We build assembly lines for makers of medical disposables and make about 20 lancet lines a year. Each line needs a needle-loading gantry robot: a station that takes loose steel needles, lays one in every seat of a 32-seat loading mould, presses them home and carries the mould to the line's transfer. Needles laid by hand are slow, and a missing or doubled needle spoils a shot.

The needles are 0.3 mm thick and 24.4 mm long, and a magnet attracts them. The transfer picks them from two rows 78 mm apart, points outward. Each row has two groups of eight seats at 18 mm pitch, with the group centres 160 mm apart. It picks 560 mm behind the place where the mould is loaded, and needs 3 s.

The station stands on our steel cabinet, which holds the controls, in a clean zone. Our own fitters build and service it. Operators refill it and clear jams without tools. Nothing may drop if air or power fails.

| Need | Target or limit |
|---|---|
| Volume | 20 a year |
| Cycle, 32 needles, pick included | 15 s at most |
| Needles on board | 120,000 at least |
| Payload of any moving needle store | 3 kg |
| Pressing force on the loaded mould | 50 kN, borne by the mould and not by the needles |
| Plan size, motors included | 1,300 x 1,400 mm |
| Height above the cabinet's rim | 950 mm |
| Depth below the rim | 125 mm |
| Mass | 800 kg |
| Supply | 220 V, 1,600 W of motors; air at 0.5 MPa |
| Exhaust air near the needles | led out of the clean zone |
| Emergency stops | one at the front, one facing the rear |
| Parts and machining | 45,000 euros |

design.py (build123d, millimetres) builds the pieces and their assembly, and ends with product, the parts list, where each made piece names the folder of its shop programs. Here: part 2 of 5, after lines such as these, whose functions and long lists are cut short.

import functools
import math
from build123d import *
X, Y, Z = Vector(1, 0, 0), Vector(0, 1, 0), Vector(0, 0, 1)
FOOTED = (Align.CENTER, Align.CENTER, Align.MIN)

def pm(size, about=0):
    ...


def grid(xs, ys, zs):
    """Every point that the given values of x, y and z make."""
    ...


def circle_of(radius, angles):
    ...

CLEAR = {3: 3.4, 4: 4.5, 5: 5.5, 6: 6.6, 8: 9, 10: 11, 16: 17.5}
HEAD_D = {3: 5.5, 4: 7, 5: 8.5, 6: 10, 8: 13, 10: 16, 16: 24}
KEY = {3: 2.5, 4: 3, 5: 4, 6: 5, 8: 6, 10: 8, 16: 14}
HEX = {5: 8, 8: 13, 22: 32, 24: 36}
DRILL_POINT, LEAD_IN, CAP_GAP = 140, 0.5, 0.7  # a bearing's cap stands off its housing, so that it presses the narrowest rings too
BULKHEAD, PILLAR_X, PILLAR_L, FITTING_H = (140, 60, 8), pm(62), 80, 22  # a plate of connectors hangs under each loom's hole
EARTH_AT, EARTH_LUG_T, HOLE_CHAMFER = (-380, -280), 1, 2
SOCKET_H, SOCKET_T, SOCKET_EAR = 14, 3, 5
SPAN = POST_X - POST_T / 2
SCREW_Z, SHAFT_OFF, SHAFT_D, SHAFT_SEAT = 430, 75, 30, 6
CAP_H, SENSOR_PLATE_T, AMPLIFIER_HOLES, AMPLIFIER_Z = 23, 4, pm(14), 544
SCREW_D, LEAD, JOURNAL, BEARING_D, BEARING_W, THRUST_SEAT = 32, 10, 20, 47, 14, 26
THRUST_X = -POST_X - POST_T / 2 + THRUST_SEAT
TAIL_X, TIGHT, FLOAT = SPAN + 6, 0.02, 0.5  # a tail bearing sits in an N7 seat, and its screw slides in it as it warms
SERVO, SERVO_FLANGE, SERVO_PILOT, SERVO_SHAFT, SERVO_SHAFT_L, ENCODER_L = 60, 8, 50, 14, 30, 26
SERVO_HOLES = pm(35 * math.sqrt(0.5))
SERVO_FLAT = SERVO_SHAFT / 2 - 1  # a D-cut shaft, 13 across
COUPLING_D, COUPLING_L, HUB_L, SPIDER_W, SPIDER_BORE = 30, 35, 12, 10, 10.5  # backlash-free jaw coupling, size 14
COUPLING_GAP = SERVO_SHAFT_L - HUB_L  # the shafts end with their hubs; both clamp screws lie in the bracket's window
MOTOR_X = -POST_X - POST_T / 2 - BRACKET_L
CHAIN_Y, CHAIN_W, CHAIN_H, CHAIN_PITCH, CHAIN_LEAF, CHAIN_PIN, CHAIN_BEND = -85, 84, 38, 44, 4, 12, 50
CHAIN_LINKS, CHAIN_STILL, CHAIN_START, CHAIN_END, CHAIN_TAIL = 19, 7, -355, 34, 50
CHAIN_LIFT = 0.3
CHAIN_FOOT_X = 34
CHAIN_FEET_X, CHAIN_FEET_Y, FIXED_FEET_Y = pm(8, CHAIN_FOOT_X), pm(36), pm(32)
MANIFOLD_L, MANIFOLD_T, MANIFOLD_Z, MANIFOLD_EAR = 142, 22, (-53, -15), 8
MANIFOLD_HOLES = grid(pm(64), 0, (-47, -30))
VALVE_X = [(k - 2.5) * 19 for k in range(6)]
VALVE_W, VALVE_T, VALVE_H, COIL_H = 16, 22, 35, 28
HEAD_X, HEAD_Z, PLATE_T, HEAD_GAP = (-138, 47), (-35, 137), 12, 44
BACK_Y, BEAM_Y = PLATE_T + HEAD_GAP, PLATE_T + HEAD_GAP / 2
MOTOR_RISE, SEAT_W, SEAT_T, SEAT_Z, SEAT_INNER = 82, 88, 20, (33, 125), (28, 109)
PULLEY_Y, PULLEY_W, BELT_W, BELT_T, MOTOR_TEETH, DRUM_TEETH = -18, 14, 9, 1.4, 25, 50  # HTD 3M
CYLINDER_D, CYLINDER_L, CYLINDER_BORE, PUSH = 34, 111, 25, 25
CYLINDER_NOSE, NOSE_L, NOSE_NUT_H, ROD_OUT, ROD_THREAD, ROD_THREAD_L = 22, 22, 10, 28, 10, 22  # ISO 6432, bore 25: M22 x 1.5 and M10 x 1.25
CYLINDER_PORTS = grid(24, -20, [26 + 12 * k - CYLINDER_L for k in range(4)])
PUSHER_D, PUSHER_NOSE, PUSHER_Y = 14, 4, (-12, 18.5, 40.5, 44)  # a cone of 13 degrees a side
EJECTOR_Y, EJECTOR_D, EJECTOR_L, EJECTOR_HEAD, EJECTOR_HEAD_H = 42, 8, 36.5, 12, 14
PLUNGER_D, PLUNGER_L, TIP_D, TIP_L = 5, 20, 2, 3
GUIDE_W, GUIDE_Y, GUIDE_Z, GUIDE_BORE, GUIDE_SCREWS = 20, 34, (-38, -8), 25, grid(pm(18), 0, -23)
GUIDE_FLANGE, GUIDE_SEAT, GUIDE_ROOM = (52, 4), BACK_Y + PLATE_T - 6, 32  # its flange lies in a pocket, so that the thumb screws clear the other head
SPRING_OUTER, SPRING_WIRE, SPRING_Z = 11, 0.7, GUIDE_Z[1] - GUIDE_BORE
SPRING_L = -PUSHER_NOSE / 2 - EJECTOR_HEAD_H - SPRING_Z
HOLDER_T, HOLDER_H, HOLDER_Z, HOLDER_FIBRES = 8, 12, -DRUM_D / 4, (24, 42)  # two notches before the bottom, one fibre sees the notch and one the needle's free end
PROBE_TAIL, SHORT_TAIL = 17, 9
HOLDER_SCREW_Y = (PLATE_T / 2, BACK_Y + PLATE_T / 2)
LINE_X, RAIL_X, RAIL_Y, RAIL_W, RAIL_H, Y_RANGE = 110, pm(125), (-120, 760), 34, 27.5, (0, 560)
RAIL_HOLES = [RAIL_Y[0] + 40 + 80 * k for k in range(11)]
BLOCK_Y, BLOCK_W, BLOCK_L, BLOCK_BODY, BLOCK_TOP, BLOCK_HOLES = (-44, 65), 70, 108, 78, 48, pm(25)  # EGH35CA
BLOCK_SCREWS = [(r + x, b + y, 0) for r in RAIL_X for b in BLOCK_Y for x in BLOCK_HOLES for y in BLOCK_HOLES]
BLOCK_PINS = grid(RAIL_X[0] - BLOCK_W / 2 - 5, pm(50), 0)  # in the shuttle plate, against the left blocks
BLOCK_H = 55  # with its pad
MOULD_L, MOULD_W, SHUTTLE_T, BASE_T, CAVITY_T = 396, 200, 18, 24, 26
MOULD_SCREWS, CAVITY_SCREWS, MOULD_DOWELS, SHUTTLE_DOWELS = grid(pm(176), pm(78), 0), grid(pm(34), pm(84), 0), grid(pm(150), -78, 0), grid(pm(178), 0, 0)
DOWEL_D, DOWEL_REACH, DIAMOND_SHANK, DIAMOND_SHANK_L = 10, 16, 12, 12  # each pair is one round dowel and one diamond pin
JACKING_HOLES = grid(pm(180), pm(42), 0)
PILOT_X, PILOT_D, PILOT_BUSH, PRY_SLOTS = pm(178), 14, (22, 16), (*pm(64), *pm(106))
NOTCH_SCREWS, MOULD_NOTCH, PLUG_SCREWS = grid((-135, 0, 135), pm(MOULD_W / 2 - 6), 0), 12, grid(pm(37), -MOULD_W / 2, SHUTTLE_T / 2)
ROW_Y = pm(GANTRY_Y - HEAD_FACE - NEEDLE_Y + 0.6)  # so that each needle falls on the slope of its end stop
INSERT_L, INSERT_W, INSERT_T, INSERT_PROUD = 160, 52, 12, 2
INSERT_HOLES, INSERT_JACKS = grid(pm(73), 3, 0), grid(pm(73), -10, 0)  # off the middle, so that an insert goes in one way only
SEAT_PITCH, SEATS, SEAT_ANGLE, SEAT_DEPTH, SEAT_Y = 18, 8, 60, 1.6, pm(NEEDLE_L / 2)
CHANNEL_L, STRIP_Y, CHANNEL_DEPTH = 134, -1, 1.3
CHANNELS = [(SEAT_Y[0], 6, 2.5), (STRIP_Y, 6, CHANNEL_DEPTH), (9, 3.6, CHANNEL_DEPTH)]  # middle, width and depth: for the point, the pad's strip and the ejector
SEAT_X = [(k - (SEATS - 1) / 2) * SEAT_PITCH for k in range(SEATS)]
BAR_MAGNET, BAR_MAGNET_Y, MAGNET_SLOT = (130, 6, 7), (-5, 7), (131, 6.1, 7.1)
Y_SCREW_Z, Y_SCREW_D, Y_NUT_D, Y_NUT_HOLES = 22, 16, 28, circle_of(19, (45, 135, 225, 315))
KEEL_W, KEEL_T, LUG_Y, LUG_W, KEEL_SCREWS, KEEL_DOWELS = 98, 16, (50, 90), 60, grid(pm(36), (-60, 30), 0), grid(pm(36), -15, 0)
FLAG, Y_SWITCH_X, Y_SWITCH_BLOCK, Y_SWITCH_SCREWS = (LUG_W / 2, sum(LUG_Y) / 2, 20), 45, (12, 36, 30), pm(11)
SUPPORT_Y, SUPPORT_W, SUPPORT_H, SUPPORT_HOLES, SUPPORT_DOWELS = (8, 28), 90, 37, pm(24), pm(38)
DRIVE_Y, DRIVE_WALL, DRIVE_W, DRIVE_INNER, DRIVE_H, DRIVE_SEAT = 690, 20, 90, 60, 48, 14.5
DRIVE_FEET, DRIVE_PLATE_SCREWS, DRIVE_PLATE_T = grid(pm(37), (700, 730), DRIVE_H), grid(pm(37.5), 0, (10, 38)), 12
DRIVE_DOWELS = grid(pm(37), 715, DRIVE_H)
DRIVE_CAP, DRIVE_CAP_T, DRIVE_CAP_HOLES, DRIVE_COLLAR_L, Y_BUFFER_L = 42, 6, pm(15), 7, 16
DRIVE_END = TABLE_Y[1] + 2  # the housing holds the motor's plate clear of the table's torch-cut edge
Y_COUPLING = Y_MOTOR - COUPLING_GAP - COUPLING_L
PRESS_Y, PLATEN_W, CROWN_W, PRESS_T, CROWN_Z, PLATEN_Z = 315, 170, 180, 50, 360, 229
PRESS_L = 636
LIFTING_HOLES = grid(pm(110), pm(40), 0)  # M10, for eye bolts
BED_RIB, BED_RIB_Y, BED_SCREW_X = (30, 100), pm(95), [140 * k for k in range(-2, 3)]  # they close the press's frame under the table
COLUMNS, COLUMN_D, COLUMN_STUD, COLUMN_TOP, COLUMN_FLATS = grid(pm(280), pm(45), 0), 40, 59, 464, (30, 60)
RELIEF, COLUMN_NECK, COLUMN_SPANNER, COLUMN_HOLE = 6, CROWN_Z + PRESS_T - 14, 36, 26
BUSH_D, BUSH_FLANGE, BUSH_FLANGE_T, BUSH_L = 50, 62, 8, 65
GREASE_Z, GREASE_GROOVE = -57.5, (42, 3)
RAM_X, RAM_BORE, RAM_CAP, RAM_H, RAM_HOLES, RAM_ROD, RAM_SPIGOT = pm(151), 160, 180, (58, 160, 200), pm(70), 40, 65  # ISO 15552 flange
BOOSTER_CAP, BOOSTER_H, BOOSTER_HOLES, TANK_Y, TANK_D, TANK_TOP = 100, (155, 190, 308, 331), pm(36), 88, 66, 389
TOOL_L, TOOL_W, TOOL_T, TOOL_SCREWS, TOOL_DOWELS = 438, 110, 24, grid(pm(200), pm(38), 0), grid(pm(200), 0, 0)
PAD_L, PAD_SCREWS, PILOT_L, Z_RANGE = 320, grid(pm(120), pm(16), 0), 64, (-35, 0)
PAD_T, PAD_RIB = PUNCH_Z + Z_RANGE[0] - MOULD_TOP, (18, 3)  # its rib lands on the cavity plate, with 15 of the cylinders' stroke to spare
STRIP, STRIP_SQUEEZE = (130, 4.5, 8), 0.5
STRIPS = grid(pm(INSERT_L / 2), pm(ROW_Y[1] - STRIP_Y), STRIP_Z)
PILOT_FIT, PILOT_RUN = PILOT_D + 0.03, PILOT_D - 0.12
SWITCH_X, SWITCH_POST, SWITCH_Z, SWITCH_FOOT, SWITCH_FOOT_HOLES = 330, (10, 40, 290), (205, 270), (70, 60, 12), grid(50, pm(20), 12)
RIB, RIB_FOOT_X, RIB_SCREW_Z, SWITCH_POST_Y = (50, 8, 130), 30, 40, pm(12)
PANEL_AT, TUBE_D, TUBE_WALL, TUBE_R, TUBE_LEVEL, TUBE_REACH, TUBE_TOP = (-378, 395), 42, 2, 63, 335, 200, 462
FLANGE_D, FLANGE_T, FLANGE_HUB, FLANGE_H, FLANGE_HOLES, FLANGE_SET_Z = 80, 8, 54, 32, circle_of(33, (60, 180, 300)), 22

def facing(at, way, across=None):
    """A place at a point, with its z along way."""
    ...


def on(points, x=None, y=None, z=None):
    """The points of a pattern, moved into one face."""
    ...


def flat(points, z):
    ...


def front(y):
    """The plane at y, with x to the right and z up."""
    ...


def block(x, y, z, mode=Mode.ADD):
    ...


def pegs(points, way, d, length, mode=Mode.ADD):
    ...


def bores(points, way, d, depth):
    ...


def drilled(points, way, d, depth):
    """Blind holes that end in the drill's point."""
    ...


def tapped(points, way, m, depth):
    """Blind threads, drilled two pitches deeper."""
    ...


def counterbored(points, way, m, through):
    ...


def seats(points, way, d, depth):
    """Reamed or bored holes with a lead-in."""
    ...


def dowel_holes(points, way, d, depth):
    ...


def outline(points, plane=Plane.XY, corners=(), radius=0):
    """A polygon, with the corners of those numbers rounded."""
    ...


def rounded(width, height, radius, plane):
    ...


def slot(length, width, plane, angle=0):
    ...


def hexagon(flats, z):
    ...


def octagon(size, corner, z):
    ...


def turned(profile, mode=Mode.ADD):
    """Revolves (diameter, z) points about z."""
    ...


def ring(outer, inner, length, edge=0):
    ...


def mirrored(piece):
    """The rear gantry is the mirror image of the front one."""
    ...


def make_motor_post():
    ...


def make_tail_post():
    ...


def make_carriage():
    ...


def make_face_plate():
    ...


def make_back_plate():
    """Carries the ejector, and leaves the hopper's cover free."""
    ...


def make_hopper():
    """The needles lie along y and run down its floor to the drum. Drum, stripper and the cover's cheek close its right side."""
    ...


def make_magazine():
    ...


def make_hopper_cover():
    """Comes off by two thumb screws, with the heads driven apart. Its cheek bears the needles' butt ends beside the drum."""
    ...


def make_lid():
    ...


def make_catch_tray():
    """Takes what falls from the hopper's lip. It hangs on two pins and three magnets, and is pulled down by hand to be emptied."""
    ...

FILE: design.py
def make_pusher():
    """Goes on the cylinder's rod with thread lock and runs through the spindle; its cone drives the ejector down. Cone and guide carry a film of H1 grease."""
    start, cone, nose, end = PUSHER_Y
    with BuildPart() as part:
        turned([(0, start), (PUSHER_D - 1, start), (PUSHER_D, start + LEAD_IN), (PUSHER_D, cone), (PUSHER_NOSE, nose), (PUSHER_NOSE, end - LEAD_IN),
                (PUSHER_NOSE - 1, end), (0, end)])
        drilled([(0, 0, start)], Z, ROD_THREAD - 1.2, ROD_THREAD_L + 3)
        bores([(0, 0, start)], Z, ROD_THREAD, ROD_THREAD_L)  # M10 x 1.25
    return part.part


def make_ejector():
    """Origin at the top of its dome. The plunger in its stem presses the needle's free end into the seat, which levers the other end off the drum."""
    stem, head = EJECTOR_D / 2 - 0.02, EJECTOR_HEAD / 2 - 0.02
    with BuildPart() as part:
        shape = [(0, -EJECTOR_L), (stem - LEAD_IN, -EJECTOR_L), (stem, LEAD_IN - EJECTOR_L), (stem, -EJECTOR_HEAD_H), (head, -EJECTOR_HEAD_H), (head, 0), (0, 0)]
        revolve(outline(shape, Plane.XZ, (5,), EJECTOR_HEAD / 2 - 0.5), Axis.Z)
        tapped([(0, 0, -EJECTOR_L)], Z, PLUNGER_D, 15)
    return part.part


def make_ejector_spring():
    """Drawn in its place; 2 longer when free, so that the ejector's dome slips back under the pusher's nose."""
    return ring(SPRING_OUTER, SPRING_OUTER - 2 * SPRING_WIRE, SPRING_L)


def make_ejector_guide():
    """Guides the ejector by head and stem, with the spring between them, and comes out through the back plate by hand.
    Origin on its axis, in the top face; x points to the back plate."""
    height, seat = GUIDE_Z[1] - GUIDE_Z[0], GUIDE_SEAT - EJECTOR_Y
    with BuildPart() as part:
        block((GUIDE_Y - EJECTOR_Y, seat + GUIDE_FLANGE[1]), pm(GUIDE_W / 2), (-height, 0))
        block((seat, seat + GUIDE_FLANGE[1]), pm(GUIDE_FLANGE[0] / 2), (-height, 0))
        seats([(0, 0, 0)], -Z, EJECTOR_HEAD, GUIDE_BORE)
        seats([(0, 0, -height)], Z, EJECTOR_D, height - GUIDE_BORE)
        bores([(seat, x, z - GUIDE_Z[1]) for x, _, z in GUIDE_SCREWS], X, CLEAR[4], GUIDE_FLANGE[1])
    return part.part


def make_fibre_holder():
    """Ties the plates together at the lower right; x is the head's y."""
    with BuildPart() as part:
        block((0, BACK_Y + PLATE_T), pm(HOLDER_H / 2), (0, HOLDER_T))
        bores(grid(HOLDER_SCREW_Y, 0, 0), Z, CLEAR[4], HOLDER_T)
        bores(grid(HOLDER_FIBRES, 0, 0), Z, 4, HOLDER_T)
    return part.part


def make_rear_motor_post():
    return mirrored(make_motor_post())


def make_rear_tail_post():
    return mirrored(make_tail_post())


def make_rear_carriage():
    return mirrored(make_carriage())


def make_rear_face_plate():
    return mirrored(make_face_plate())


def make_rear_back_plate():
    return mirrored(make_back_plate())


def make_rear_hopper():
    return mirrored(make_hopper())


def make_rear_hopper_cover():
    return mirrored(make_hopper_cover())


def make_rear_magazine():
    return mirrored(make_magazine())


def make_rear_lid():
    return mirrored(make_lid())


def make_rear_catch_tray():
    return mirrored(make_catch_tray())


# Mould shuttle

def diamond_seat(pair, thick):
    """For the second pin of a pair, with a hole under it to knock it out."""
    seats(on(pair[1:], z=thick), -Z, DIAMOND_SHANK, DIAMOND_SHANK_L + LEAD_IN)
    bores(pair[1:], Z, CLEAR[6], thick)


def make_shuttle_plate():
    with BuildPart() as part:
        Box(MOULD_L, MOULD_W, SHUTTLE_T, align=FOOTED)
        counterbored(on(BLOCK_SCREWS, z=SHUTTLE_T), -Z, 8, SHUTTLE_T)
        counterbored(on(KEEL_SCREWS, z=SHUTTLE_T), -Z, 6, SHUTTLE_T)
        seats(on(KEEL_DOWELS, z=SHUTTLE_T), -Z, 6, SHUTTLE_T)
        seats(on(BLOCK_PINS + SHUTTLE_DOWELS[:1], z=SHUTTLE_T), -Z, DOWEL_D, SHUTTLE_T)
        diamond_seat(SHUTTLE_DOWELS, SHUTTLE_T)
        bores(MOULD_SCREWS, Z, 10, SHUTTLE_T)
        for x in PRY_SLOTS:
            extrude(rounded(30, 40, 5.5, Plane((x, -MOULD_W / 2, SHUTTLE_T))), -3, mode=Mode.SUBTRACT)
        tapped(PLUG_SCREWS, Y, 8, 12)
    return part.part


def make_block_pad():
    """Lies on a rail block, and sets the height of the mould under the heads"""
    with BuildPart() as part:
        Box(BLOCK_W, BLOCK_BODY, BLOCK_H - BLOCK_TOP, align=FOOTED)
        bores(grid(BLOCK_HOLES, BLOCK_HOLES, 0), Z, CLEAR[8], BLOCK_H - BLOCK_TOP)
    return part.part


def make_nut_bracket():
    """Lies under the shuttle plate; its lug takes the ball nut. Heights as on the table."""
    with BuildPart() as part:
        block(pm(KEEL_W / 2), (-MOULD_W / 2, LUG_Y[1]), (BLOCK_H - KEEL_T, BLOCK_H))
        block(pm(LUG_W / 2), LUG_Y, (3, BLOCK_H))
        bores(on(KEEL_SCREWS, z=BLOCK_H), -Z, 6, KEEL_T)
        seats(on(KEEL_DOWELS, z=BLOCK_H), -Z, 6, KEEL_T)
        tapped([FLAG], -X, 6, 10)
        seats([(0, LUG_Y[1], Y_SCREW_Z)], -Y, Y_NUT_D, LUG_Y[1] - LUG_Y[0])
        tapped([(x, LUG_Y[1], Y_SCREW_Z + z) for x, z in Y_NUT_HOLES], -Y, 5, 12)
    return part.part


def make_switch_block():
    """Holds a switch beside the shuttle's screw; origin under its inner face."""
    thick, width, height = Y_SWITCH_BLOCK
    with BuildPart() as part:
        block((0, thick), pm(width / 2), (0, height))
        bores([(0, 0, FLAG[2])], X, 8, thick)  # M8 x 1
        counterbored(grid(thick / 2, Y_SWITCH_SCREWS, height), -Z, 4, height)
    return part.part


def make_mould_base():
    with BuildPart() as part:
        Box(MOULD_L, MOULD_W, BASE_T, align=FOOTED)
        bores(MOULD_SCREWS, Z, CLEAR[10], BASE_T)
        bores(CAVITY_SCREWS, Z, 8, BASE_T)
        bores(NOTCH_SCREWS, Z, 6, BASE_T)
        seats(SHUTTLE_DOWELS, Z, DOWEL_D, BASE_T)
        seats(on(MOULD_DOWELS[:1], z=BASE_T), -Z, DOWEL_D, BASE_T)
        diamond_seat(MOULD_DOWELS, BASE_T)
        tapped(grid(pm(177), -MOULD_W / 2, BASE_T / 2), Y, 6, 10)
    return part.part


def make_cavity_plate():
    """A loading mould, which is never shot: at the far end of the shuttle's run the line's transfer slide lifts the needles out of it."""
    floor = CAVITY_T + INSERT_PROUD - INSERT_T
    with BuildPart() as part:
        Box(MOULD_L, MOULD_W, CAVITY_T, align=FOOTED)
        for y in ROW_Y:
            extrude(rounded(2 * INSERT_L + 0.2, INSERT_W + 0.1, 5.5, Plane((0, y, CAVITY_T))), INSERT_PROUD - INSERT_T, mode=Mode.SUBTRACT)
        tapped([(c + x, side * (ROW_Y[1] - y), floor) for c in pm(INSERT_L / 2) for x, y, _ in INSERT_HOLES for side in pm(1)], -Z, 4, 8)
        for x, y, _ in NOTCH_SCREWS:
            extrude(slot(12, 16, Plane((x, math.copysign(MOULD_W / 2, y), CAVITY_T)), 90), -MOULD_NOTCH, mode=Mode.SUBTRACT)
        bores(NOTCH_SCREWS, Z, CLEAR[6], CAVITY_T)
        counterbored(on(MOULD_SCREWS, z=CAVITY_T), -Z, 10, CAVITY_T)
        counterbored(on(CAVITY_SCREWS, z=CAVITY_T), -Z, 8, CAVITY_T)
        seats(on(MOULD_DOWELS, z=CAVITY_T), -Z, DOWEL_D, CAVITY_T)
        bores(JACKING_HOLES, Z, 8, CAVITY_T)
        seats(grid(PILOT_X, 0, CAVITY_T), -Z, PILOT_BUSH[0], CAVITY_T)
    return part.part


def insert_blank():
    """The channels cross all eight seats; the magnets lie below them, and two threads M5 jack the insert out of its pocket."""
    with BuildPart() as part:
        extrude(rounded(INSERT_L, INSERT_W, 6, Plane.XY), INSERT_T)
        block(pm(INSERT_L / 2), pm(3, 18), (INSERT_T - 2, INSERT_T), Mode.SUBTRACT)
        for y, width, depth in CHANNELS:
            extrude(slot(CHANNEL_L - width, width, Plane((0, y, INSERT_T))), -depth, mode=Mode.SUBTRACT)
        for y in BAR_MAGNET_Y:
            extrude(slot(*MAGNET_SLOT[:2], Plane((0, y, 0))), MAGNET_SLOT[2], mode=Mode.SUBTRACT)
        counterbored(on(INSERT_HOLES, z=INSERT_T), -Z, 4, INSERT_T)
        bores(INSERT_JACKS, Z, 5, INSERT_T)
    return part.part


def make_mould_insert():
    """Each seat is a vee, which centres the needle. Its blind end is the stop for the butt, and the point hangs free over the deep channel."""
    root, top, (start, stop) = INSERT_T - SEAT_DEPTH, INSERT_T + 1, SEAT_Y
    half = (top - root) * math.tan(math.radians(SEAT_ANGLE / 2))
    with BuildPart() as seat:
        extrude(outline([(0, root), (half, top), (-half, top)], front(start)), stop - start, dir=Y)
        revolve(outline([(0, root), (half, top), (0, top)], front(stop)), Axis((0, stop, 0), Z), 180)
    with BuildPart() as part:
        add(insert_blank())
        with Locations(*grid(SEAT_X, 0, 0)):
            add(seat.part, mode=Mode.SUBTRACT)
    return part.part


def make_screw_support():
    depth = SUPPORT_Y[1] - SUPPORT_Y[0]
    with BuildPart() as part:
        Box(SUPPORT_W, depth, SUPPORT_H, align=FOOTED)
        seats([(0, -depth / 2, Y_SCREW_Z)], Y, 22 - TIGHT, depth - 6)  # 6900
        bores([(0, -depth / 2, Y_SCREW_Z)], Y, 18, depth)
        counterbored(grid(SUPPORT_HOLES, 0, SUPPORT_H), -Z, 6, SUPPORT_H)
        seats(grid(SUPPORT_DOWELS, 0, SUPPORT_H), -Z, 6, SUPPORT_H)
    return part.part


def make_drive_housing():
    """Holds the shuttle screw's thrust pair, 7001. Origin under its front face."""
    length = DRIVE_END - DRIVE_Y
    with BuildPart() as part:
        block(pm(DRIVE_W / 2), (0, length), (0, DRIVE_H))
        extrude(rounded(DRIVE_INNER, 2 * (length - DRIVE_WALL), 11, Plane((0, length, 0))), DRIVE_H, mode=Mode.SUBTRACT)
        seats([(0, 0, Y_SCREW_Z)], Y, 28, DRIVE_SEAT)
        bores([(0, 0, Y_SCREW_Z)], Y, 23, DRIVE_WALL)
        tapped([(x, 0, Y_SCREW_Z + z) for x in DRIVE_CAP_HOLES for z in DRIVE_CAP_HOLES], Y, 4, 9)
        counterbored([(x, y - DRIVE_Y, z) for x, y, z in DRIVE_FEET], -Z, 6, DRIVE_H)
        seats([(x, y - DRIVE_Y, z) for x, y, z in DRIVE_DOWELS], -Z, 6, DRIVE_H)
        tapped(on(DRIVE_PLATE_SCREWS, y=length), -Y, 6, 15)
    return part.part


def make_drive_cap():
    with BuildPart() as part:
        extrude(octagon(DRIVE_CAP, 3, 0), DRIVE_CAP_T)
        seats([(0, 0, 0)], Z, 29, 16 - DRIVE_SEAT - CAP_GAP)
        bores([(0, 0, 0)], Z, 22, DRIVE_CAP_T)
        bores(grid(DRIVE_CAP_HOLES, DRIVE_CAP_HOLES, 0), Z, CLEAR[4], DRIVE_CAP_T)
    return part.part


def make_drive_collar():
    return ring(16, 12.1, DRIVE_COLLAR_L)


def make_drive_plate():
    """Origin on the motor's axis; it hangs behind the table's edge."""
    with BuildPart() as part:
        Box(DRIVE_W, SERVO + 4, DRIVE_PLATE_T, align=FOOTED)
        seats([(0, 0, DRIVE_PLATE_T)], -Z, SERVO_PILOT, DRIVE_PLATE_T)
        bores(grid(SERVO_HOLES, SERVO_HOLES, 0), Z, 5, DRIVE_PLATE_T)
        counterbored([(x, z - Y_SCREW_Z, DRIVE_PLATE_T) for x, _, z in DRIVE_PLATE_SCREWS], -Z, 6, DRIVE_PLATE_T)
    return part.part


# Press

def make_bed_rib():
    """Origin in its top, which lies under the table."""
    thick, height = BED_RIB
    with BuildPart() as part:
        block(pm(PRESS_L / 2), pm(thick / 2), (-height, 0))
        bores(grid(BED_SCREW_X, 0, 0), -Z, CLEAR[10], height)
    return part.part


def make_column():
    """M24 at both ends, each with a relief."""
    d, neck = COLUMN_D - 0.04, COLUMN_NECK
    with BuildPart() as part:
        turned([(0, -COLUMN_STUD), (20, -COLUMN_STUD), (24, 2 - COLUMN_STUD), (24, -RELIEF), (20, -RELIEF), (20, 0), (d - 1, 0), (d, LEAD_IN), (d, CROWN_Z - 1), (d - 2, CROWN_Z),
                (24.9, CROWN_Z), (24.9, neck), (20, neck), (20, neck + RELIEF), (24, neck + RELIEF), (24, COLUMN_TOP - 2), (20, COLUMN_TOP), (0, COLUMN_TOP)])
        for side in pm(1):
            block((side * COLUMN_SPANNER / 2, side * COLUMN_D), pm(COLUMN_D), COLUMN_FLATS, Mode.SUBTRACT)
    return part.part


def make_crown():
    with BuildPart() as part:
        Box(PRESS_L, CROWN_W, PRESS_T, align=FOOTED)
        seats(COLUMNS, Z, 25, PRESS_T)
        bores(grid((*RAM_X, 0), 0, 0), Z, RAM_SPIGOT + 1, PRESS_T)
        counterbored([(c + x, y, 0) for c in RAM_X for x in RAM_HOLES for y in RAM_HOLES], Z, 16, PRESS_T)
        counterbored(grid(BOOSTER_HOLES, BOOSTER_HOLES, 0), Z, 10, PRESS_T)
        bores(LIFTING_HOLES, Z, 10, PRESS_T)
    return part.part


def make_platen():
    with BuildPart() as part:
        Box(PRESS_L, PLATEN_W, PRESS_T, align=FOOTED)
        seats(on(COLUMNS, z=PRESS_T), -Z, BUSH_D, PRESS_T)
        counterbored(grid((*RAM_X, 0), 0, 0), Z, 16, PRESS_T)
        tapped(TOOL_SCREWS, Z, 10, 21)
        dowel_holes(TOOL_DOWELS, Z, DOWEL_D, 13)
        bores(LIFTING_HOLES, Z, 10, PRESS_T)
    return part.part


def make_guide_bush():
    """Origin under its flange; the grease nipple's thread points to +x."""
    d, bore = BUSH_D + 0.06, COLUMN_D + 0.1  # the press fit closes the bore by 0.05
    with BuildPart() as part:
        turned([(bore, -BUSH_L), (d - 2, -BUSH_L), (d, 2 - BUSH_L), (d, 0), (BUSH_FLANGE, 0), (BUSH_FLANGE, BUSH_FLANGE_T - 1), (BUSH_FLANGE - 2, BUSH_FLANGE_T),
                (bore + 2, BUSH_FLANGE_T), (bore, BUSH_FLANGE_T - 1)])
        bores([(0, 0, GREASE_Z - GREASE_GROOVE[1] / 2)], Z, *GREASE_GROOVE)
        bores([(0, 0, GREASE_Z)], X, 6, BUSH_D)
    return part.part


def make_tool_holder():
    with BuildPart() as part:
        Box(TOOL_L, TOOL_W, TOOL_T, align=FOOTED)
        bores(TOOL_SCREWS, Z, CLEAR[10], TOOL_T)
        seats(TOOL_DOWELS, Z, DOWEL_D, TOOL_T)
    return part.part


def make_punch_plate():
    with BuildPart() as part:
        Box(TOOL_L, TOOL_W, TOOL_T, align=FOOTED)
        counterbored(TOOL_SCREWS, Z, 10, TOOL_T)
        seats(grid(PILOT_X, 0, TOOL_T), -Z, PILOT_D, TOOL_T)
        seats(TOOL_DOWELS, Z, DOWEL_D, TOOL_T)
        tapped(PAD_SCREWS, Z, 6, 13)
    return part.part


def make_seating_pad():
    """Its rib takes the press's force to the cavity plate, while four urethane strips, squeezed by the needles, press them into their vees"""
    width, height = PAD_RIB
    with BuildPart() as part:
        block(pm(PAD_L / 2), pm(TOOL_W / 2), (height, PAD_T))
        block(pm(PAD_L / 2), pm(width / 2), (0, height))
        for point in STRIPS:
            extrude(slot(STRIP[0], STRIP[1] + 0.1, Plane(point)), STRIP[2], mode=Mode.SUBTRACT)
        counterbored(on(PAD_SCREWS, z=height), Z, 6, PAD_T)
    return part.part


def make_pilot_pin():
    """Origin at its top. The press is aligned on the two pilots, and they enter their bushes before the pad can touch the mould."""
    fit, run = PILOT_FIT, PILOT_RUN
    with BuildPart() as part:
        turned([(0, -PILOT_L), (9, -PILOT_L), (run, 8 - PILOT_L), (run, -TOOL_T - 1), (fit, -TOOL_T), (fit, -1), (fit - 1, 0), (0, 0)])
    return part.part


def make_switch_foot():
    length, width, height = SWITCH_FOOT
    with BuildPart() as part:
        block((-5, length - 5), pm(width / 2), (0, height))
        bores(SWITCH_FOOT_HOLES, -Z, CLEAR[6], height)
        counterbored(grid(SWITCH_POST[0] / 2, SWITCH_POST_Y, 0), Z, 5, height)
        counterbored([(RIB_FOOT_X, 0, 0)], Z, 4, height)
    return part.part


def make_switch_post():
    thick, width, top = SWITCH_POST
    with BuildPart() as part:
        block((0, thick), pm(width / 2), (SWITCH_FOOT[2], top))
        bores(grid(0, 0, SWITCH_Z), X, 8, thick)  # M8 x 1
        counterbored([(0, 0, RIB_SCREW_Z)], X, 4, thick)
        tapped(grid(thick / 2, SWITCH_POST_Y, SWITCH_FOOT[2]), Z, 5, 11)
    return part.part


def make_switch_rib():
    (length, thick, height), x, z = RIB, SWITCH_POST[0], SWITCH_FOOT[2]
    with BuildPart() as part:
        extrude(outline([(x, z), (x + length, z), (x + length, z + 5), (x + 5, z + height), (x, z + height)], front(-thick / 2)), thick, dir=Y)
        tapped([(x, 0, RIB_SCREW_Z)], X, 4, 12)
        tapped([(RIB_FOOT_X, 0, z)], Z, 4, 10)
    return part.part


# Panel arm

def make_panel_arm():
    with BuildPart() as part:
        with BuildLine():
            FilletPolyline((0, 0, 0), (0, 0, TUBE_LEVEL), (0, TUBE_REACH, TUBE_LEVEL), (0, TUBE_REACH, TUBE_TOP), radius=TUBE_R)
        with BuildSketch():
            Circle(TUBE_D / 2)
            Circle(TUBE_D / 2 - TUBE_WALL, mode=Mode.SUBTRACT)
        sweep()
    return part.part


def make_arm_flange():
    with BuildPart() as part:
        turned([(TUBE_D + 0.3, 0), (FLANGE_D, 0), (FLANGE_D, FLANGE_T), (FLANGE_HUB, FLANGE_T), (FLANGE_HUB, FLANGE_H - 2), (FLANGE_HUB - 4, FLANGE_H), (TUBE_D + 0.3, FLANGE_H)])
        bores(flat(FLANGE_HOLES, 0), Z, CLEAR[5], FLANGE_T)
        bores([(0, 0, FLANGE_SET_Z)], X, 6, FLANGE_HUB)
    return part.part


# Standard parts. A screw's origin is under its head, and its shank points to -z

@functools.cache
def make_screw(size):
    standard, metric = size.split()
    d, length = (int(v) for v in metric[1:].split("x"))
    with BuildPart() as part:
        pegs([(0, 0, 0)], -Z, d, length)
        chamfer(part.edges().sort_by(Axis.Z)[0], min(0.12 * d, 0.6))
        if standard == "ISO4762":
            turned([(0, 0), (HEAD_D[d], 0), (HEAD_D[d], 0.9 * d), (0.9 * HEAD_D[d], d), (0, d)])
            extrude(hexagon(KEY[d], d), -0.55 * d, mode=Mode.SUBTRACT)
        elif standard == "ISO7380":
            turned([(0, 0), (1.9 * d, 0), (1.9 * d, 0.08 * d), (1.72 * d, 0.22 * d), (0.8 * d, 0.55 * d), (0, 0.55 * d)])
            extrude(hexagon(0.6 * d, 0.55 * d), -0.35 * d, mode=Mode.SUBTRACT)
        elif standard == "ISO10642":
            turned([(0, 0), (2.24 * d, 0), (d, -0.62 * d), (0, -0.62 * d)])
            extrude(hexagon(0.6 * d, 0), -0.4 * d, mode=Mode.SUBTRACT)
        elif standard == "ISO4017":
            extrude(hexagon(HEX[d], 0), {5: 3.5, 8: 5.3}[d])
        else:
            extrude(hexagon(d / 2, 0), -0.5 * d, mode=Mode.SUBTRACT)
    return part.part


def make_nut(d, height):
    with BuildPart() as part:
        extrude(hexagon(HEX[d], 0), height)
        turned([(d, 0), (HEX[d], 0), (1.16 * HEX[d], 0.06 * HEX[d]), (1.16 * HEX[d], height - 0.06 * HEX[d]), (HEX[d], height), (d, height)], Mode.INTERSECT)
    return part.part


def make_locknut(d, outer, flats, height):
    """A ball screw's locknut; its locking screw stays undrawn."""
    with BuildPart() as part:
        add(ring(outer, d, height, LEAD_IN))
        Box(flats, flats, height, align=FOOTED, mode=Mode.INTERSECT)
    return part.part


def make_earth_lug():
    with BuildPart() as part:
        pegs([(0, 0, 0)], Z, 12, EARTH_LUG_T)
        block((0, 20), pm(3), (0, EARTH_LUG_T))
        pegs([(12, 0, 3)], X, 5.6, 8)
        bores([(12, 0, 3)], X, 3.6, 8)
        bores([(0, 0, 0)], Z, 6.4, EARTH_LUG_T)
    return part.part


def make_bar(length, width, height):
    with BuildPart() as part:
        Box(length, width, height, align=FOOTED)
    return part.part


def make_round_magnet(d, length):
    with BuildPart() as part:
        Cylinder(d / 2, length, align=FOOTED)
        chamfer(part.edges().filter_by(GeomType.CIRCLE), 0.15)
    return part.part


def make_pillar():
    """Origin in its shoulder; the stud points to +z."""
    with BuildPart() as part:
        extrude(hexagon(10, 0), -PILLAR_L)
        pegs([(0, 0, 0)], Z, 5, 7)
        bores([(0, 0, -PILLAR_L)], Z, 5, 12)
    return part.part


def make_grease_nipple():
    with BuildPart() as part:
        turned([(0, -4), (6, -4), (6, 3), (4.5, 5), (4.5, 7), (6.5, 8.5), (5, 11), (0, 11)])
        extrude(hexagon(7, 0), 3)
    return part.part


def make_plunger_body():
    """Origin in its nose; the spring inside stays undrawn."""
    with BuildPart() as part:
        turned([(TIP_D + 0.05, 0), (PLUNGER_D - 1, 0), (PLUNGER_D, 0.5), (PLUNGER_D, PLUNGER_L), (0, PLUNGER_L), (0, 4 + TIP_L), (3, 4 + TIP_L), (3, 2), (TIP_D + 0.05, 2)])
    return part.part


def make_plunger_pin():
    with BuildPart() as part:
        turned([(0, -TIP_L), (TIP_D, -TIP_L), (TIP_D, 2), (2.95, 2), (2.95, 4), (0, 4)])
    return part.part


def make_cable_tie(d):
    with BuildPart() as part:
        add(ring(d + 2, d, 2.5))
        block((d / 2 + 0.5, d / 2 + 4.5), pm(2), (-0.5, 3))
    return part.part


def make_diamond_pin():
    """Origin in its shoulder. The head locates along y only."""
    d, shank, low = DOWEL_D, DIAMOND_SHANK + 0.03, -DIAMOND_SHANK_L
    with BuildPart() as part:
        turned([(0, low), (shank - 2, low), (shank, low + 1), (shank, 0), (d - 0.02, 0), (d - 0.02, DOWEL_REACH - 1), (d - 2, DOWEL_REACH), (0, DOWEL_REACH)])
        for a, b, _ in grid(pm(d), pm(d), 0):
            extrude(outline([(0.15 * a, 0.5 * b), (0.45 * a, 0), (a, 0), (a, 0.5 * b)]), DOWEL_REACH, dir=Z, mode=Mode.SUBTRACT)
    return part.part


@functools.cache
def make_dowel(d, length):
    with BuildPart() as part:
        Cylinder(d / 2, length, align=FOOTED)
        chamfer(part.edges().filter_by(GeomType.CIRCLE), d / 10)
    return part.part


def make_thumb_screw():
    with BuildPart() as part:
        turned([(0, -12), (4, -12), (4, 0), (15, 0), (16, 0.5), (16, 3), (15, 3.5), (0, 3.5)])
    return part.part


def bearing_split(bore, outer):
    return bore + 0.32 * (outer - bore)


def make_inner_ring(bore, outer, width):
    return ring(bearing_split(bore, outer), bore, width)


def make_outer_ring(bore, outer, width):
    """With its shields, which lie a little below the faces."""
    shield = outer - 0.3 * (outer - bore)
    with BuildPart() as part:
        add(ring(outer, bearing_split(bore, outer) + 0.2, width, 0.3))
        bores([(0, 0, 0), (0, 0, width - 0.4)], Z, shield, 0.4)
    return part.part


def make_open_ring(bore, outer, width, inner):
    """One ring of a bearing without shields; cage and balls are drawn with the outer one."""
    pitch, ball, split = (bore + outer) / 4, 4, bearing_split(bore, outer)
    with BuildPart() as part:
        if inner:
            add(ring(split, bore, width))
            with Locations((0, 0, width / 2)):
                Torus(pitch, ball + 0.05, mode=Mode.SUBTRACT)
        else:
            add(ring(outer, bore + outer - split, width, 0.3))
            with Locations((0, 0, width / 2 - 1)):
                add(ring(2 * pitch + 3, 2 * pitch - 3, 2))
            with Locations(*flat(circle_of(pitch, range(0, 360, 45)), width / 2)):
                Sphere(ball)
    return part.part


def make_circlip(outer, inner, thick):
    with BuildPart() as part:
        add(ring(outer, inner, thick))
        block((0, outer), pm(inner / 10), (0, thick), Mode.SUBTRACT)
    return part.part


# Bought units

def make_guide_shaft():
    """Hardened and chromed shafting, g6, sold cut to length and tapped at both ends."""
    half = SPAN + SHAFT_SEAT
    with BuildPart() as part:
        Cylinder(SHAFT_D / 2 - 0.01, 2 * half)
        chamfer(part.edges().filter_by(GeomType.CIRCLE), 1)
        tapped([(0, 0, half)], -Z, 8, 20)
        tapped([(0, 0, -half)], Z, 8, 20)
    return part.part


def make_ball_screw():
    """Along z, which is the gantry's x."""
    start, end = THRUST_X + 6, TAIL_X - 8
    clip, tip = TAIL_X + BEARING_W + FLOAT, MOTOR_X + COUPLING_GAP + COUPLING_L - HUB_L
    with BuildPart() as groove:
        with BuildLine():
            Helix(LEAD, LEAD, SCREW_D / 2 + 0.6)
        with BuildSketch(Plane.XZ):
            with Locations((SCREW_D / 2 + 0.6, 0)):
                Circle(3.3)
        sweep(is_frenet=True)
    with BuildPart() as part:
        pegs([(0, 0, start)], Z, SCREW_D, end - start)
        with Locations(*[(0, 0, start + (k - 1.2) * LEAD) for k in range(round((end - start) / LEAD) + 2)]):
            add(groove.part, mode=Mode.SUBTRACT)
        turned([(0, tip), (SERVO_SHAFT, tip), (SERVO_SHAFT, tip + HUB_L + 0.5), (JOURNAL, tip + HUB_L + 0.5), (JOURNAL, THRUST_X), (25, THRUST_X), (25, start), (0, start)])
        turned([(0, end), (25, end), (25, TAIL_X - FLOAT), (JOURNAL, TAIL_X - FLOAT), (JOURNAL, clip), (19, clip), (19, clip + 1.3), (JOURNAL, clip + 1.3),
                (JOURNAL, clip + 3.5), (JOURNAL - 1, clip + 4), (4, clip + 4), (0, clip + 0.5)])
    return part.part

def make_ball_nut(d, body, length, flange, thick, flats, holes, screw):
    """Origin under its flange; the balls inside stay undrawn."""
    with BuildPart() as part:
        turned([(d + 0.2, -length), (body - 1, -length), (body - 0.04, LEAD_IN - length), (body - 0.04, 0), (flange, 0), (flange, thick), (d + 0.2, thick)])
        for side in pm(1):
            block((side * flats / 2, side * flange), pm(flange), (0, thick), Mode.SUBTRACT)
        bores(flat(holes, 0), Z, CLEAR[screw], thick)
        if d == SCREW_D:
            with Locations(Rot(0, 0, 22.5) * facing((0, flange / 2 - 0.5, thick / 2), Y)):
                add(make_grease_nipple())
    return part.part


def make_shuttle_screw():
    """Along z, which is the table's y. Its groove is left out"""
    tail, shoulder = SUPPORT_Y[1] - 6 + FLOAT, DRIVE_Y + DRIVE_SEAT - 16
    clip, tip = SUPPORT_Y[1] - 12 - FLOAT, Y_COUPLING + HUB_L
    with BuildPart() as part:
        turned([(0, clip - 3), (10, clip - 3), (10, clip - 1.1), (9.6, clip - 1.1), (9.6, clip), (10, clip), (10, tail), (13, tail), (13, tail + 6), (Y_SCREW_D, tail + 6),
                (Y_SCREW_D, shoulder), (12, shoulder), (12, tip - 13), (10, tip - 13), (10, tip), (0, tip)])
    return part.part


def make_servo(length):
    """Origin in the flange's face, shaft toward +z, plugs toward +x."""
    with BuildPart() as part:
        extrude(rounded(SERVO, SERVO, 3, Plane.XY), -SERVO_FLANGE)
        extrude(octagon(SERVO, 4, 0), -length)
        for x, y, _ in grid(pm(SERVO / 2), pm(SERVO / 2), 0):
            extrude(rounded(22, 22, 5, Plane((x, y, -SERVO_FLANGE))), -length, mode=Mode.SUBTRACT)
        pegs([(0, 0, 0)], Z, SERVO_PILOT - 0.03, 3)
        block((0, SERVO / 2 + 8), pm(9), (-length, 16 - length))  # power socket
        bores(grid(SERVO_HOLES, SERVO_HOLES, 0), -Z, CLEAR[5], SERVO_FLANGE)
        bores([(0, 0, 3)], -Z, SERVO_SHAFT + 0.2, length + 3)
        bores([(0, 0, -14)], -Z, 31, length - 24)
    return part.part


def make_servo_rotor(length):
    with BuildPart() as part:
        turned([(0, 1 - length), (SERVO_SHAFT, 1 - length), (SERVO_SHAFT, 11 - length), (30, 11 - length), (30, -15), (SERVO_SHAFT, -15),
                (SERVO_SHAFT, SERVO_SHAFT_L - LEAD_IN), (SERVO_SHAFT - 1, SERVO_SHAFT_L), (0, SERVO_SHAFT_L)])
        block((SERVO_FLAT, SERVO_SHAFT), pm(5), (8, SERVO_SHAFT_L), Mode.SUBTRACT)
    return part.part


def make_encoder(length):
    """The servo's black end cap, with the encoder's plug."""
    end = -length - ENCODER_L
    with BuildPart() as part:
        extrude(octagon(SERVO - 2, 4, -length), -ENCODER_L)
        chamfer(part.faces().sort_by(Axis.Z)[0].edges(), 1.5)
        for x, y, _ in grid(pm(SERVO / 2), pm(SERVO / 2), 0):
            extrude(rounded(22, 22, 5, Plane((x, y, -length))), -ENCODER_L, mode=Mode.SUBTRACT)
        block((-6, 7), pm(16), (end, end + 0.4), Mode.SUBTRACT)
        bores([(20, 13, end), (20, -13, end), (-20, 13, end), (-20, -13, end)], Z, 4, 1.5)
        block((SERVO / 2 - 2, SERVO / 2 + 8), pm(9), (end + 3, end + 14))
        block((SERVO / 2 - 2, SERVO / 2 + 13), pm(15), (end + 15, -length))
    return part.part


def make_coupling_hub(bore):
    """A clamp hub with two jaws; origin at its outer face."""
    with BuildPart() as part:
        turned([(bore, 0), (COUPLING_D - 1, 0), (COUPLING_D, 0.5), (COUPLING_D, COUPLING_L - HUB_L - 0.5), (17, COUPLING_L - HUB_L - 0.5), (17, HUB_L), (bore, HUB_L)])
        for angle in (90, 270):
            extrude(outline([(0, 0), *circle_of(60, pm(65, angle))], Plane.XY.offset(HUB_L)), HUB_L, mode=Mode.SUBTRACT)
        block((0, COUPLING_D), pm(0.5), (0, 8), Mode.SUBTRACT)
        block((0, COUPLING_D), pm(COUPLING_D), (7, 8), Mode.SUBTRACT)
        bores([(10.5, -COUPLING_D / 2, 3.7), (10.5, COUPLING_D / 2 - 9, 3.7)], Y, 5, 9)
    return part.part


def make_spider():
    """Its arms space the hubs; its web stays clear of the shafts' ends."""
    gap = COUPLING_L - 2 * HUB_L
    with BuildPart() as part:
        add(ring(COUPLING_D, SPIDER_BORE, gap))
        bores(grid(0, 0, (0, (gap + SPIDER_W) / 2)), Z, SERVO_SHAFT + 1, (gap - SPIDER_W) / 2)
        for angle in (0, 90, 180, 270):
            with BuildSketch():
                Polygon((0, 0), *circle_of(30, pm(25, angle)), align=None)
                Circle(8.5, mode=Mode.SUBTRACT)
            extrude(amount=COUPLING_L, mode=Mode.SUBTRACT)
    return part.part


def pulley_d(teeth):
    return 3 * teeth / math.pi - 0.76


def make_pulley(teeth, bore, screw, hub=0):
    d = pulley_d(teeth)
    with BuildPart() as part:
        with BuildSketch():
            Circle(d / 2)
            with PolarLocations(d / 2 - 0.3, teeth):
                Circle(0.9, mode=Mode.SUBTRACT)
        extrude(amount=PULLEY_W)
        pegs([(0, 0, 0), (0, 0, PULLEY_W - 1.5)], Z, d + 4, 1.5)
        if hub:
            pegs([(0, 0, PULLEY_W)], Z, bore + 3.6, hub)
        bores([(0, 0, 0)], Z, bore, PULLEY_W + hub)
        bores([(0, 0, PULLEY_W / 2)], X, screw, d)
    return part.part


def make_belt():
    with BuildPart() as part:
        for extra, mode in ((BELT_T, Mode.ADD), (0, Mode.SUBTRACT)):
            big, small = pulley_d(DRUM_TEETH) / 2 + extra, pulley_d(MOTOR_TEETH) / 2 + extra
            lean = math.degrees(math.asin((big - small) / MOTOR_RISE))
            (a, b), (c, d) = circle_of(big, [90 - lean])[0], circle_of(small, [90 - lean])[0]
            with BuildSketch():
                Circle(big)
                with Locations((MOTOR_RISE, 0)):
                    Circle(small)
                Polygon((a, b), (a, -b), (MOTOR_RISE + c, -d), (MOTOR_RISE + c, d), align=None)
            extrude(amount=BELT_W / 2, both=True, mode=mode)
    return part.part


def make_pusher_cylinder():
    """Origin at the shoulder of its nose, rod toward +z, port rail toward +x."""
    with BuildPart() as part:
        end = -CYLINDER_L
        turned([(0, end + 1), (6, end + 1), (6, end - 2), (15, end - 2), (15, end), (35, end), (37, end + 1), (37, end + 14), (CYLINDER_D, end + 15),
                (CYLINDER_D, -16), (38, -15), (38, 0), (CYLINDER_NOSE, 0), (CYLINDER_NOSE, NOSE_L), (10.1, NOSE_L), (10.1, -18),
                (CYLINDER_BORE, -18), (CYLINDER_BORE, -31 - PUSH), (0, -31 - PUSH)])
        block((CYLINDER_D / 2 - 1, 30), pm(10), (end + 18, -1))
        pegs(CYLINDER_PORTS, Y, 9, 12)
        pegs(on(CYLINDER_PORTS[::3], y=8), Y, 9, 10)
    return part.part


def make_pusher_rod():
    tip = ROD_OUT + ROD_THREAD_L
    with BuildPart() as part:
        turned([(0, -30.5 - PUSH), (CYLINDER_BORE - 0.1, -30.5 - PUSH), (CYLINDER_BORE - 0.1, -18.5 - PUSH), (ROD_THREAD, -18.5 - PUSH), (ROD_THREAD, tip - 1),
                (ROD_THREAD - 2, tip), (0, tip)])
    return part.part


def chain_leaf(own, other, face, stub=None):
    """One leaf of a chain's side, round about its own pin and cut away where the next link swings."""
    way = 1 if other > own else -1
    with BuildSketch() as sketch:
        with Locations((own, 0)):
            Circle(CHAIN_H / 2)
        with Locations(((own + other) / 2, 0)):
            Rectangle(abs(other - own), CHAIN_H)
        if not stub:
            with Locations((other, 0)):
                Circle(CHAIN_H / 2 + 0.5, mode=Mode.SUBTRACT)
                for angle in (-2, CHAIN_BEND + 2):
                    Rectangle(CHAIN_PITCH, CHAIN_H + 1, rotation=angle if way > 0 else 180 - angle, align=(Align.MIN, Align.CENTER), mode=Mode.SUBTRACT)
        with Locations((own, 0)):
            Circle(CHAIN_PIN / 2 + (0.1 if way < 0 else 0), mode=Mode.SUBTRACT)
    return front(face) * sketch.sketch


def make_chain_link():
    """From its own pin at the origin to the next link's; it bends toward +z."""
    side, inner = -CHAIN_W / 2, 2 * CHAIN_LEAF + 0.3
    with BuildPart() as part:
        extrude(chain_leaf(0, CHAIN_PITCH, side), CHAIN_LEAF, dir=Y)
        extrude(chain_leaf(CHAIN_PITCH, 0, side + inner - CHAIN_LEAF), CHAIN_LEAF, dir=Y)
        block(pm(2, CHAIN_PITCH / 2), (side + 1, side + inner - 1), (-12, 6))
        for z in pm(CHAIN_H / 2 - 2):
            block((CHAIN_PITCH / 2 + 0.5, CHAIN_PITCH / 2 + 15), (side + inner - 1, 0), pm(2, z))
        mirror(about=Plane.XZ)
    return part.part


def make_chain_end(moving):
    """An end bracket, with its pin at the origin: the moving one runs on to +x, the fixed one back to -x."""
    way, side, inner = (1 if moving else -1), -CHAIN_W / 2, 2 * CHAIN_LEAF + 0.3
    foot = (CHAIN_H / 2 - 4) * way
    with BuildPart() as part:
        extrude(chain_leaf(0, way * CHAIN_TAIL, side + (0 if moving else inner - CHAIN_LEAF), stub=True), CHAIN_LEAF, dir=Y)
        block((way * 21.5, way * CHAIN_TAIL), (side, side + 14), pm(CHAIN_H / 2))
        block((way * 21.5, way * CHAIN_TAIL), (side, 0), (foot, way * CHAIN_H / 2 - (0 if moving else CHAIN_LIFT)))
        if moving:
            block((22, CHAIN_TAIL - 3), (side, side + 11), (-CHAIN_H / 2, foot), Mode.SUBTRACT)
            bores(grid(CHAIN_FEET_X, CHAIN_FEET_Y[0], foot), Z, CLEAR[4], 4)
        else:
            bores([(-CHAIN_FOOT_X, FIXED_FEET_Y[0], -CHAIN_H / 2 - CHAIN_LIFT)], Z, 4, 10)
        mirror(about=Plane.XZ)
    return part.part


def make_chain_pin():
    with BuildPart() as part:
        turned([(0, -2 * CHAIN_LEAF - 0.3), (CHAIN_PIN, -2 * CHAIN_LEAF - 0.3), (CHAIN_PIN, 0), (14, 0), (13, 0.8), (0, 0.8)])
    return part.part


def make_manifold():
    """Origin in the carriage's face, heights as on the carriage."""
    with BuildPart() as part:
        block(pm(MANIFOLD_L / 2), (-MANIFOLD_EAR, 0), MANIFOLD_Z)
        block(pm(MANIFOLD_L / 2 - 12), (-MANIFOLD_T, 0), MANIFOLD_Z)
        bores(MANIFOLD_HOLES, -Y, CLEAR[4], MANIFOLD_EAR)
        pegs(grid(VALVE_X, -12, MANIFOLD_Z[0]), -Z, 9, 8)
        bores(grid(VALVE_X, -12, MANIFOLD_Z[1]), -Z, 4, 10)
        pegs([(-MANIFOLD_L / 2 - 16, -15, -38.5)], X, 9, 30)
        pegs([(-MANIFOLD_L / 2 - 14, -15, -38.5)], X, 13, 12)
    return part.part


def make_rear_manifold():
    return mirrored(make_manifold())


def make_valve():
    """Origin at the foot of its mounting face, x up."""
    with BuildPart() as part:
        block((0, VALVE_H), pm(VALVE_W / 2), (0, VALVE_T))
        bores([(VALVE_H - 5, 0, VALVE_T)], -Z, 5, 1)
        bores([(8, 4.5, VALVE_T), (23, -4.5, VALVE_T)], -Z, 4, 2)
    return part.part


def make_valve_coil():
    with BuildPart() as part:
        block((VALVE_H, VALVE_H + COIL_H), pm(VALVE_W / 2), (0, VALVE_T))
        chamfer(part.faces().sort_by(Axis.X)[-1].edges(), 1)
        block((VALVE_H + 12, VALVE_H + 20), pm(4), (VALVE_T, VALVE_T + 2))
    return part.part


def make_air_branches():
    """Three push-in branches on one line, plugged into the manifold's top ports."""
    top, line = MANIFOLD_Z[1], 30
    with BuildPart() as part:
        pegs([(VALVE_X[0] - 22, 0, line)], X, 5, VALVE_X[-1] - VALVE_X[0] + 22)
        pegs(grid(VALVE_X, 0, top - 10), Z, 4, line - top + 10)
        for x0, x1 in ((VALVE_X[0] - 16, VALVE_X[0] + 10), (VALVE_X[1] - 5, VALVE_X[3] + 8), (VALVE_X[4] - 6, VALVE_X[5] + 7)):
            pegs([(x0, 0, line)], X, 11, x1 - x0)
        pegs(grid(VALVE_X, 0, line - 16), Z, 9, 14)
    return part.part


def make_amplifier(count):
    """Fibre amplifiers side by side on their clip rail; origin between its screws, fibres toward +x."""
    with BuildPart() as part:
        block(pm(17.5), pm(18), (0, 1.5))
        for x in pm(15.5):
            block(pm(2, x), pm(18), (0, 6))
        extrude(outline([(-32, 5), (40, 5), (40, 24), (32, 32), (-26, 32), (-32, 26)], front(-5 * count), (3, 4), 4), 10 * count, dir=Y)
        if count > 1:
            block((-32, 40), pm(0.4), (20, 32), Mode.SUBTRACT)
        for k in range(count):
            block((-12, 16), pm(3.5, 10 * k - 5 * (count - 1)), (31.4, 32), Mode.SUBTRACT)
        bores(grid(0, AMPLIFIER_HOLES, 0), Z, CLEAR[3], 1.5)
    return part.part


def make_probe(d, length, flats, tail=PROBE_TAIL):
    """A threaded sensor with its lock nut; origin under the nut."""
    with BuildPart() as part:
        turned([(0, -length), (d, -length), (d, tail / 2), (0.7 * d, tail / 2 + 1), (0.7 * d, tail), (0, tail)])
        extrude(hexagon(flats, 0), d / 2)
    return part.part


def make_inline_fitting(width, depth, length, bore, knob=0):
    """A plug pair or flow control that hangs on its lead."""
    with BuildPart() as part:
        extrude(rounded(width, depth, 2, Plane.XY), 0.7 * length)
        pegs([(0, 0, 0)], Z, depth - 2, length)
        if knob:
            pegs([(0, 0, length / 3)], -X, 3, width / 2 + knob)
            pegs([(-width / 2 - knob, 0, length / 3)], X, 7, 3)
        bores([(0, 0, 0)], Z, bore, length)
    return part.part


def make_bulkhead_fitting(bore):
    """A plug pair or hose union, M16 x 1.5; origin under its hexagon. The cabinet's side plugs in from below."""
    low = -BULKHEAD[2] - 12
    with BuildPart() as part:
        turned([(0, low), (14, low), (14, -BULKHEAD[2]), (16, -BULKHEAD[2]), (16, FITTING_H - 4), (13, FITTING_H), (0, FITTING_H)])
        extrude(hexagon(19, 0), 4)
        bores([(0, 0, low), (0, 0, FITTING_H - 6)], Z, bore, 6)
    return part.part


def make_tie_mount():
    with BuildPart() as part:
        Box(19, 19, 1.5, align=FOOTED)
        block(pm(4), pm(7), (0, 11))
        bores([(-4, 0, 6)], X, 7.2, 8)
    return part.part


def make_socket(d):
    """The station's connector, in a cable hole; the cabinet's harness plugs in from below."""
    with BuildPart() as part:
        turned([(0, -SOCKET_T), (d + 4 * SOCKET_EAR, -SOCKET_T), (d + 4 * SOCKET_EAR, 0), (d - 0.4, 0), (d - 0.4, SOCKET_H - 1), (d - 2.4, SOCKET_H), (0, SOCKET_H)])
        bores([(0, 0, -SOCKET_T)], Z, d - 10, 10)
        block((d / 2 - 8, d / 2 - 4), pm(1.5), (-SOCKET_T, 8))
        bores(grid(pm(d / 2 + SOCKET_EAR), 0, 0), -Z, CLEAR[4], SOCKET_T)
    return part.part


def rail_outline(play, y):
    a, top = RAIL_W / 2 + play, RAIL_H + play
    half = [(a, 0), (a, 9), (a - 4.5, 13.5), (a - 4.5, 17), (a, 21.5), (a, 25), (a - 3, 26), (a - 5, top)]
    return outline(half + [(-x, z) for x, z in reversed(half)], front(y))


def make_rail():
    with BuildPart() as part:
        extrude(rail_outline(0, RAIL_Y[0]), RAIL_Y[1] - RAIL_Y[0], dir=Y)
        bores(grid(0, RAIL_HOLES, 0), Z, CLEAR[8], RAIL_H)
        bores(grid(0, RAIL_HOLES, RAIL_H), -Z, 14, 12)
    return part.part


def make_rail_block():
    with BuildPart() as part:
        block(pm(BLOCK_W / 2), pm(BLOCK_BODY / 2), (11, BLOCK_TOP))
        block(pm(BLOCK_W / 2 - 1), pm(BLOCK_L / 2), (11.5, BLOCK_TOP - 1))
        pegs([(0, -BLOCK_L / 2 - 4, 39.5)], Y, 7, 5)
        pegs(grid(pm(26), -BLOCK_L / 2, (20, 38)), -Y, 6, 1.5)  # the end seal's screws
        extrude(rail_outline(0.1, -BLOCK_L), 2 * BLOCK_L, dir=Y, mode=Mode.SUBTRACT)
        bores(grid(BLOCK_HOLES, BLOCK_HOLES, BLOCK_TOP), -Z, 8, 12)
    return part.part


def make_ram_cap(head):
    """A cap of a press cylinder; origin in its mounting face. The head has the rod's gland, and both a port toward +y."""
    z0, z1 = (0, RAM_H[0]) if head else RAM_H[1:]
    with BuildPart() as part:
        extrude(octagon(RAM_CAP, 12, z0), z1 - z0)
        pegs([(0, RAM_CAP / 2, (z0 + z1) / 2)], Y, 22, 20)
        bores([(0, RAM_CAP / 2 + 20, (z0 + z1) / 2)], -Y, 8, 70)
        bores([(0, RAM_CAP / 2 - 46, z1 if head else z0)], -Z if head else Z, 9, (z1 - z0) / 2 + 5)
        if head:
            pegs([(0, 0, 0)], -Z, RAM_SPIGOT, 40)
            bores([(0, 0, -40)], Z, RAM_ROD + 0.1, z1 + 40)
            bores(grid(RAM_HOLES, RAM_HOLES, 0), Z, 16, 32)
        else:
            bores(grid(RAM_HOLES, RAM_HOLES, z1), -Z, 24, 6)
    return part.part


def make_ram_barrel():
    with BuildPart() as part:
        with BuildSketch(Plane.XY.offset(RAM_H[0])):
            Circle(RAM_BORE / 2 + 5)
            with PolarLocations(RAM_HOLES[1] * math.sqrt(2) - 12, 4, 45):
                SlotCenterToCenter(20, 26)
            Circle(RAM_BORE / 2, mode=Mode.SUBTRACT)
        extrude(amount=RAM_H[1] - RAM_H[0])
    return part.part


def make_ram_rod(bore, piston):
    """Rod and piston, drawn up; the piston has grooves for two seals."""
    end, d = PLATEN_Z - CROWN_Z, bore - 0.1
    with BuildPart() as part:
        seals = [(v, piston + z) for k in (5, 24) for v, z in ((d, k), (d - 2, k), (d - 2, k + 6), (d, k + 6))]
        turned([(0, end), (RAM_ROD, end), (RAM_ROD, piston), (d, piston), *seals, (d, piston + 35), (0, piston + 35)])
        bores([(0, 0, end)], Z, 16, 32)
    return part.part


def make_booster_body():
    with BuildPart() as part:
        extrude(octagon(BOOSTER_CAP, 4, 0), 40)
        pegs([(0, 0, 0)], Z, BOOSTER_CAP - 6, BOOSTER_H[0])
        extrude(octagon(BOOSTER_CAP, 4, BOOSTER_H[0]), BOOSTER_H[1] - BOOSTER_H[0])
        pegs([(0, TANK_Y, BOOSTER_H[0])], Z, TANK_D + 2, BOOSTER_H[1] - BOOSTER_H[0])
        block(pm(25), (0, TANK_Y), BOOSTER_H[:2])
        pegs([(0, 0, 0)], -Z, RAM_SPIGOT, 30)
        bores([(0, 0, -30)], Z, RAM_ROD + 0.1, 80)
        bores([(0, 0, 45)], Z, 80, 90)
        bores(grid(BOOSTER_HOLES, BOOSTER_HOLES, 0), Z, 10, 22)
    return part.part


def make_booster_barrel():
    with BuildPart() as part:
        pegs([(0, 0, BOOSTER_H[1])], Z, 88, BOOSTER_H[2] - BOOSTER_H[1])
        pegs(grid(pm(37), pm(37), BOOSTER_H[1]), Z, 18, BOOSTER_H[2] - BOOSTER_H[1])
        bores([(0, 0, BOOSTER_H[1])], Z, 80, BOOSTER_H[2])
    return part.part
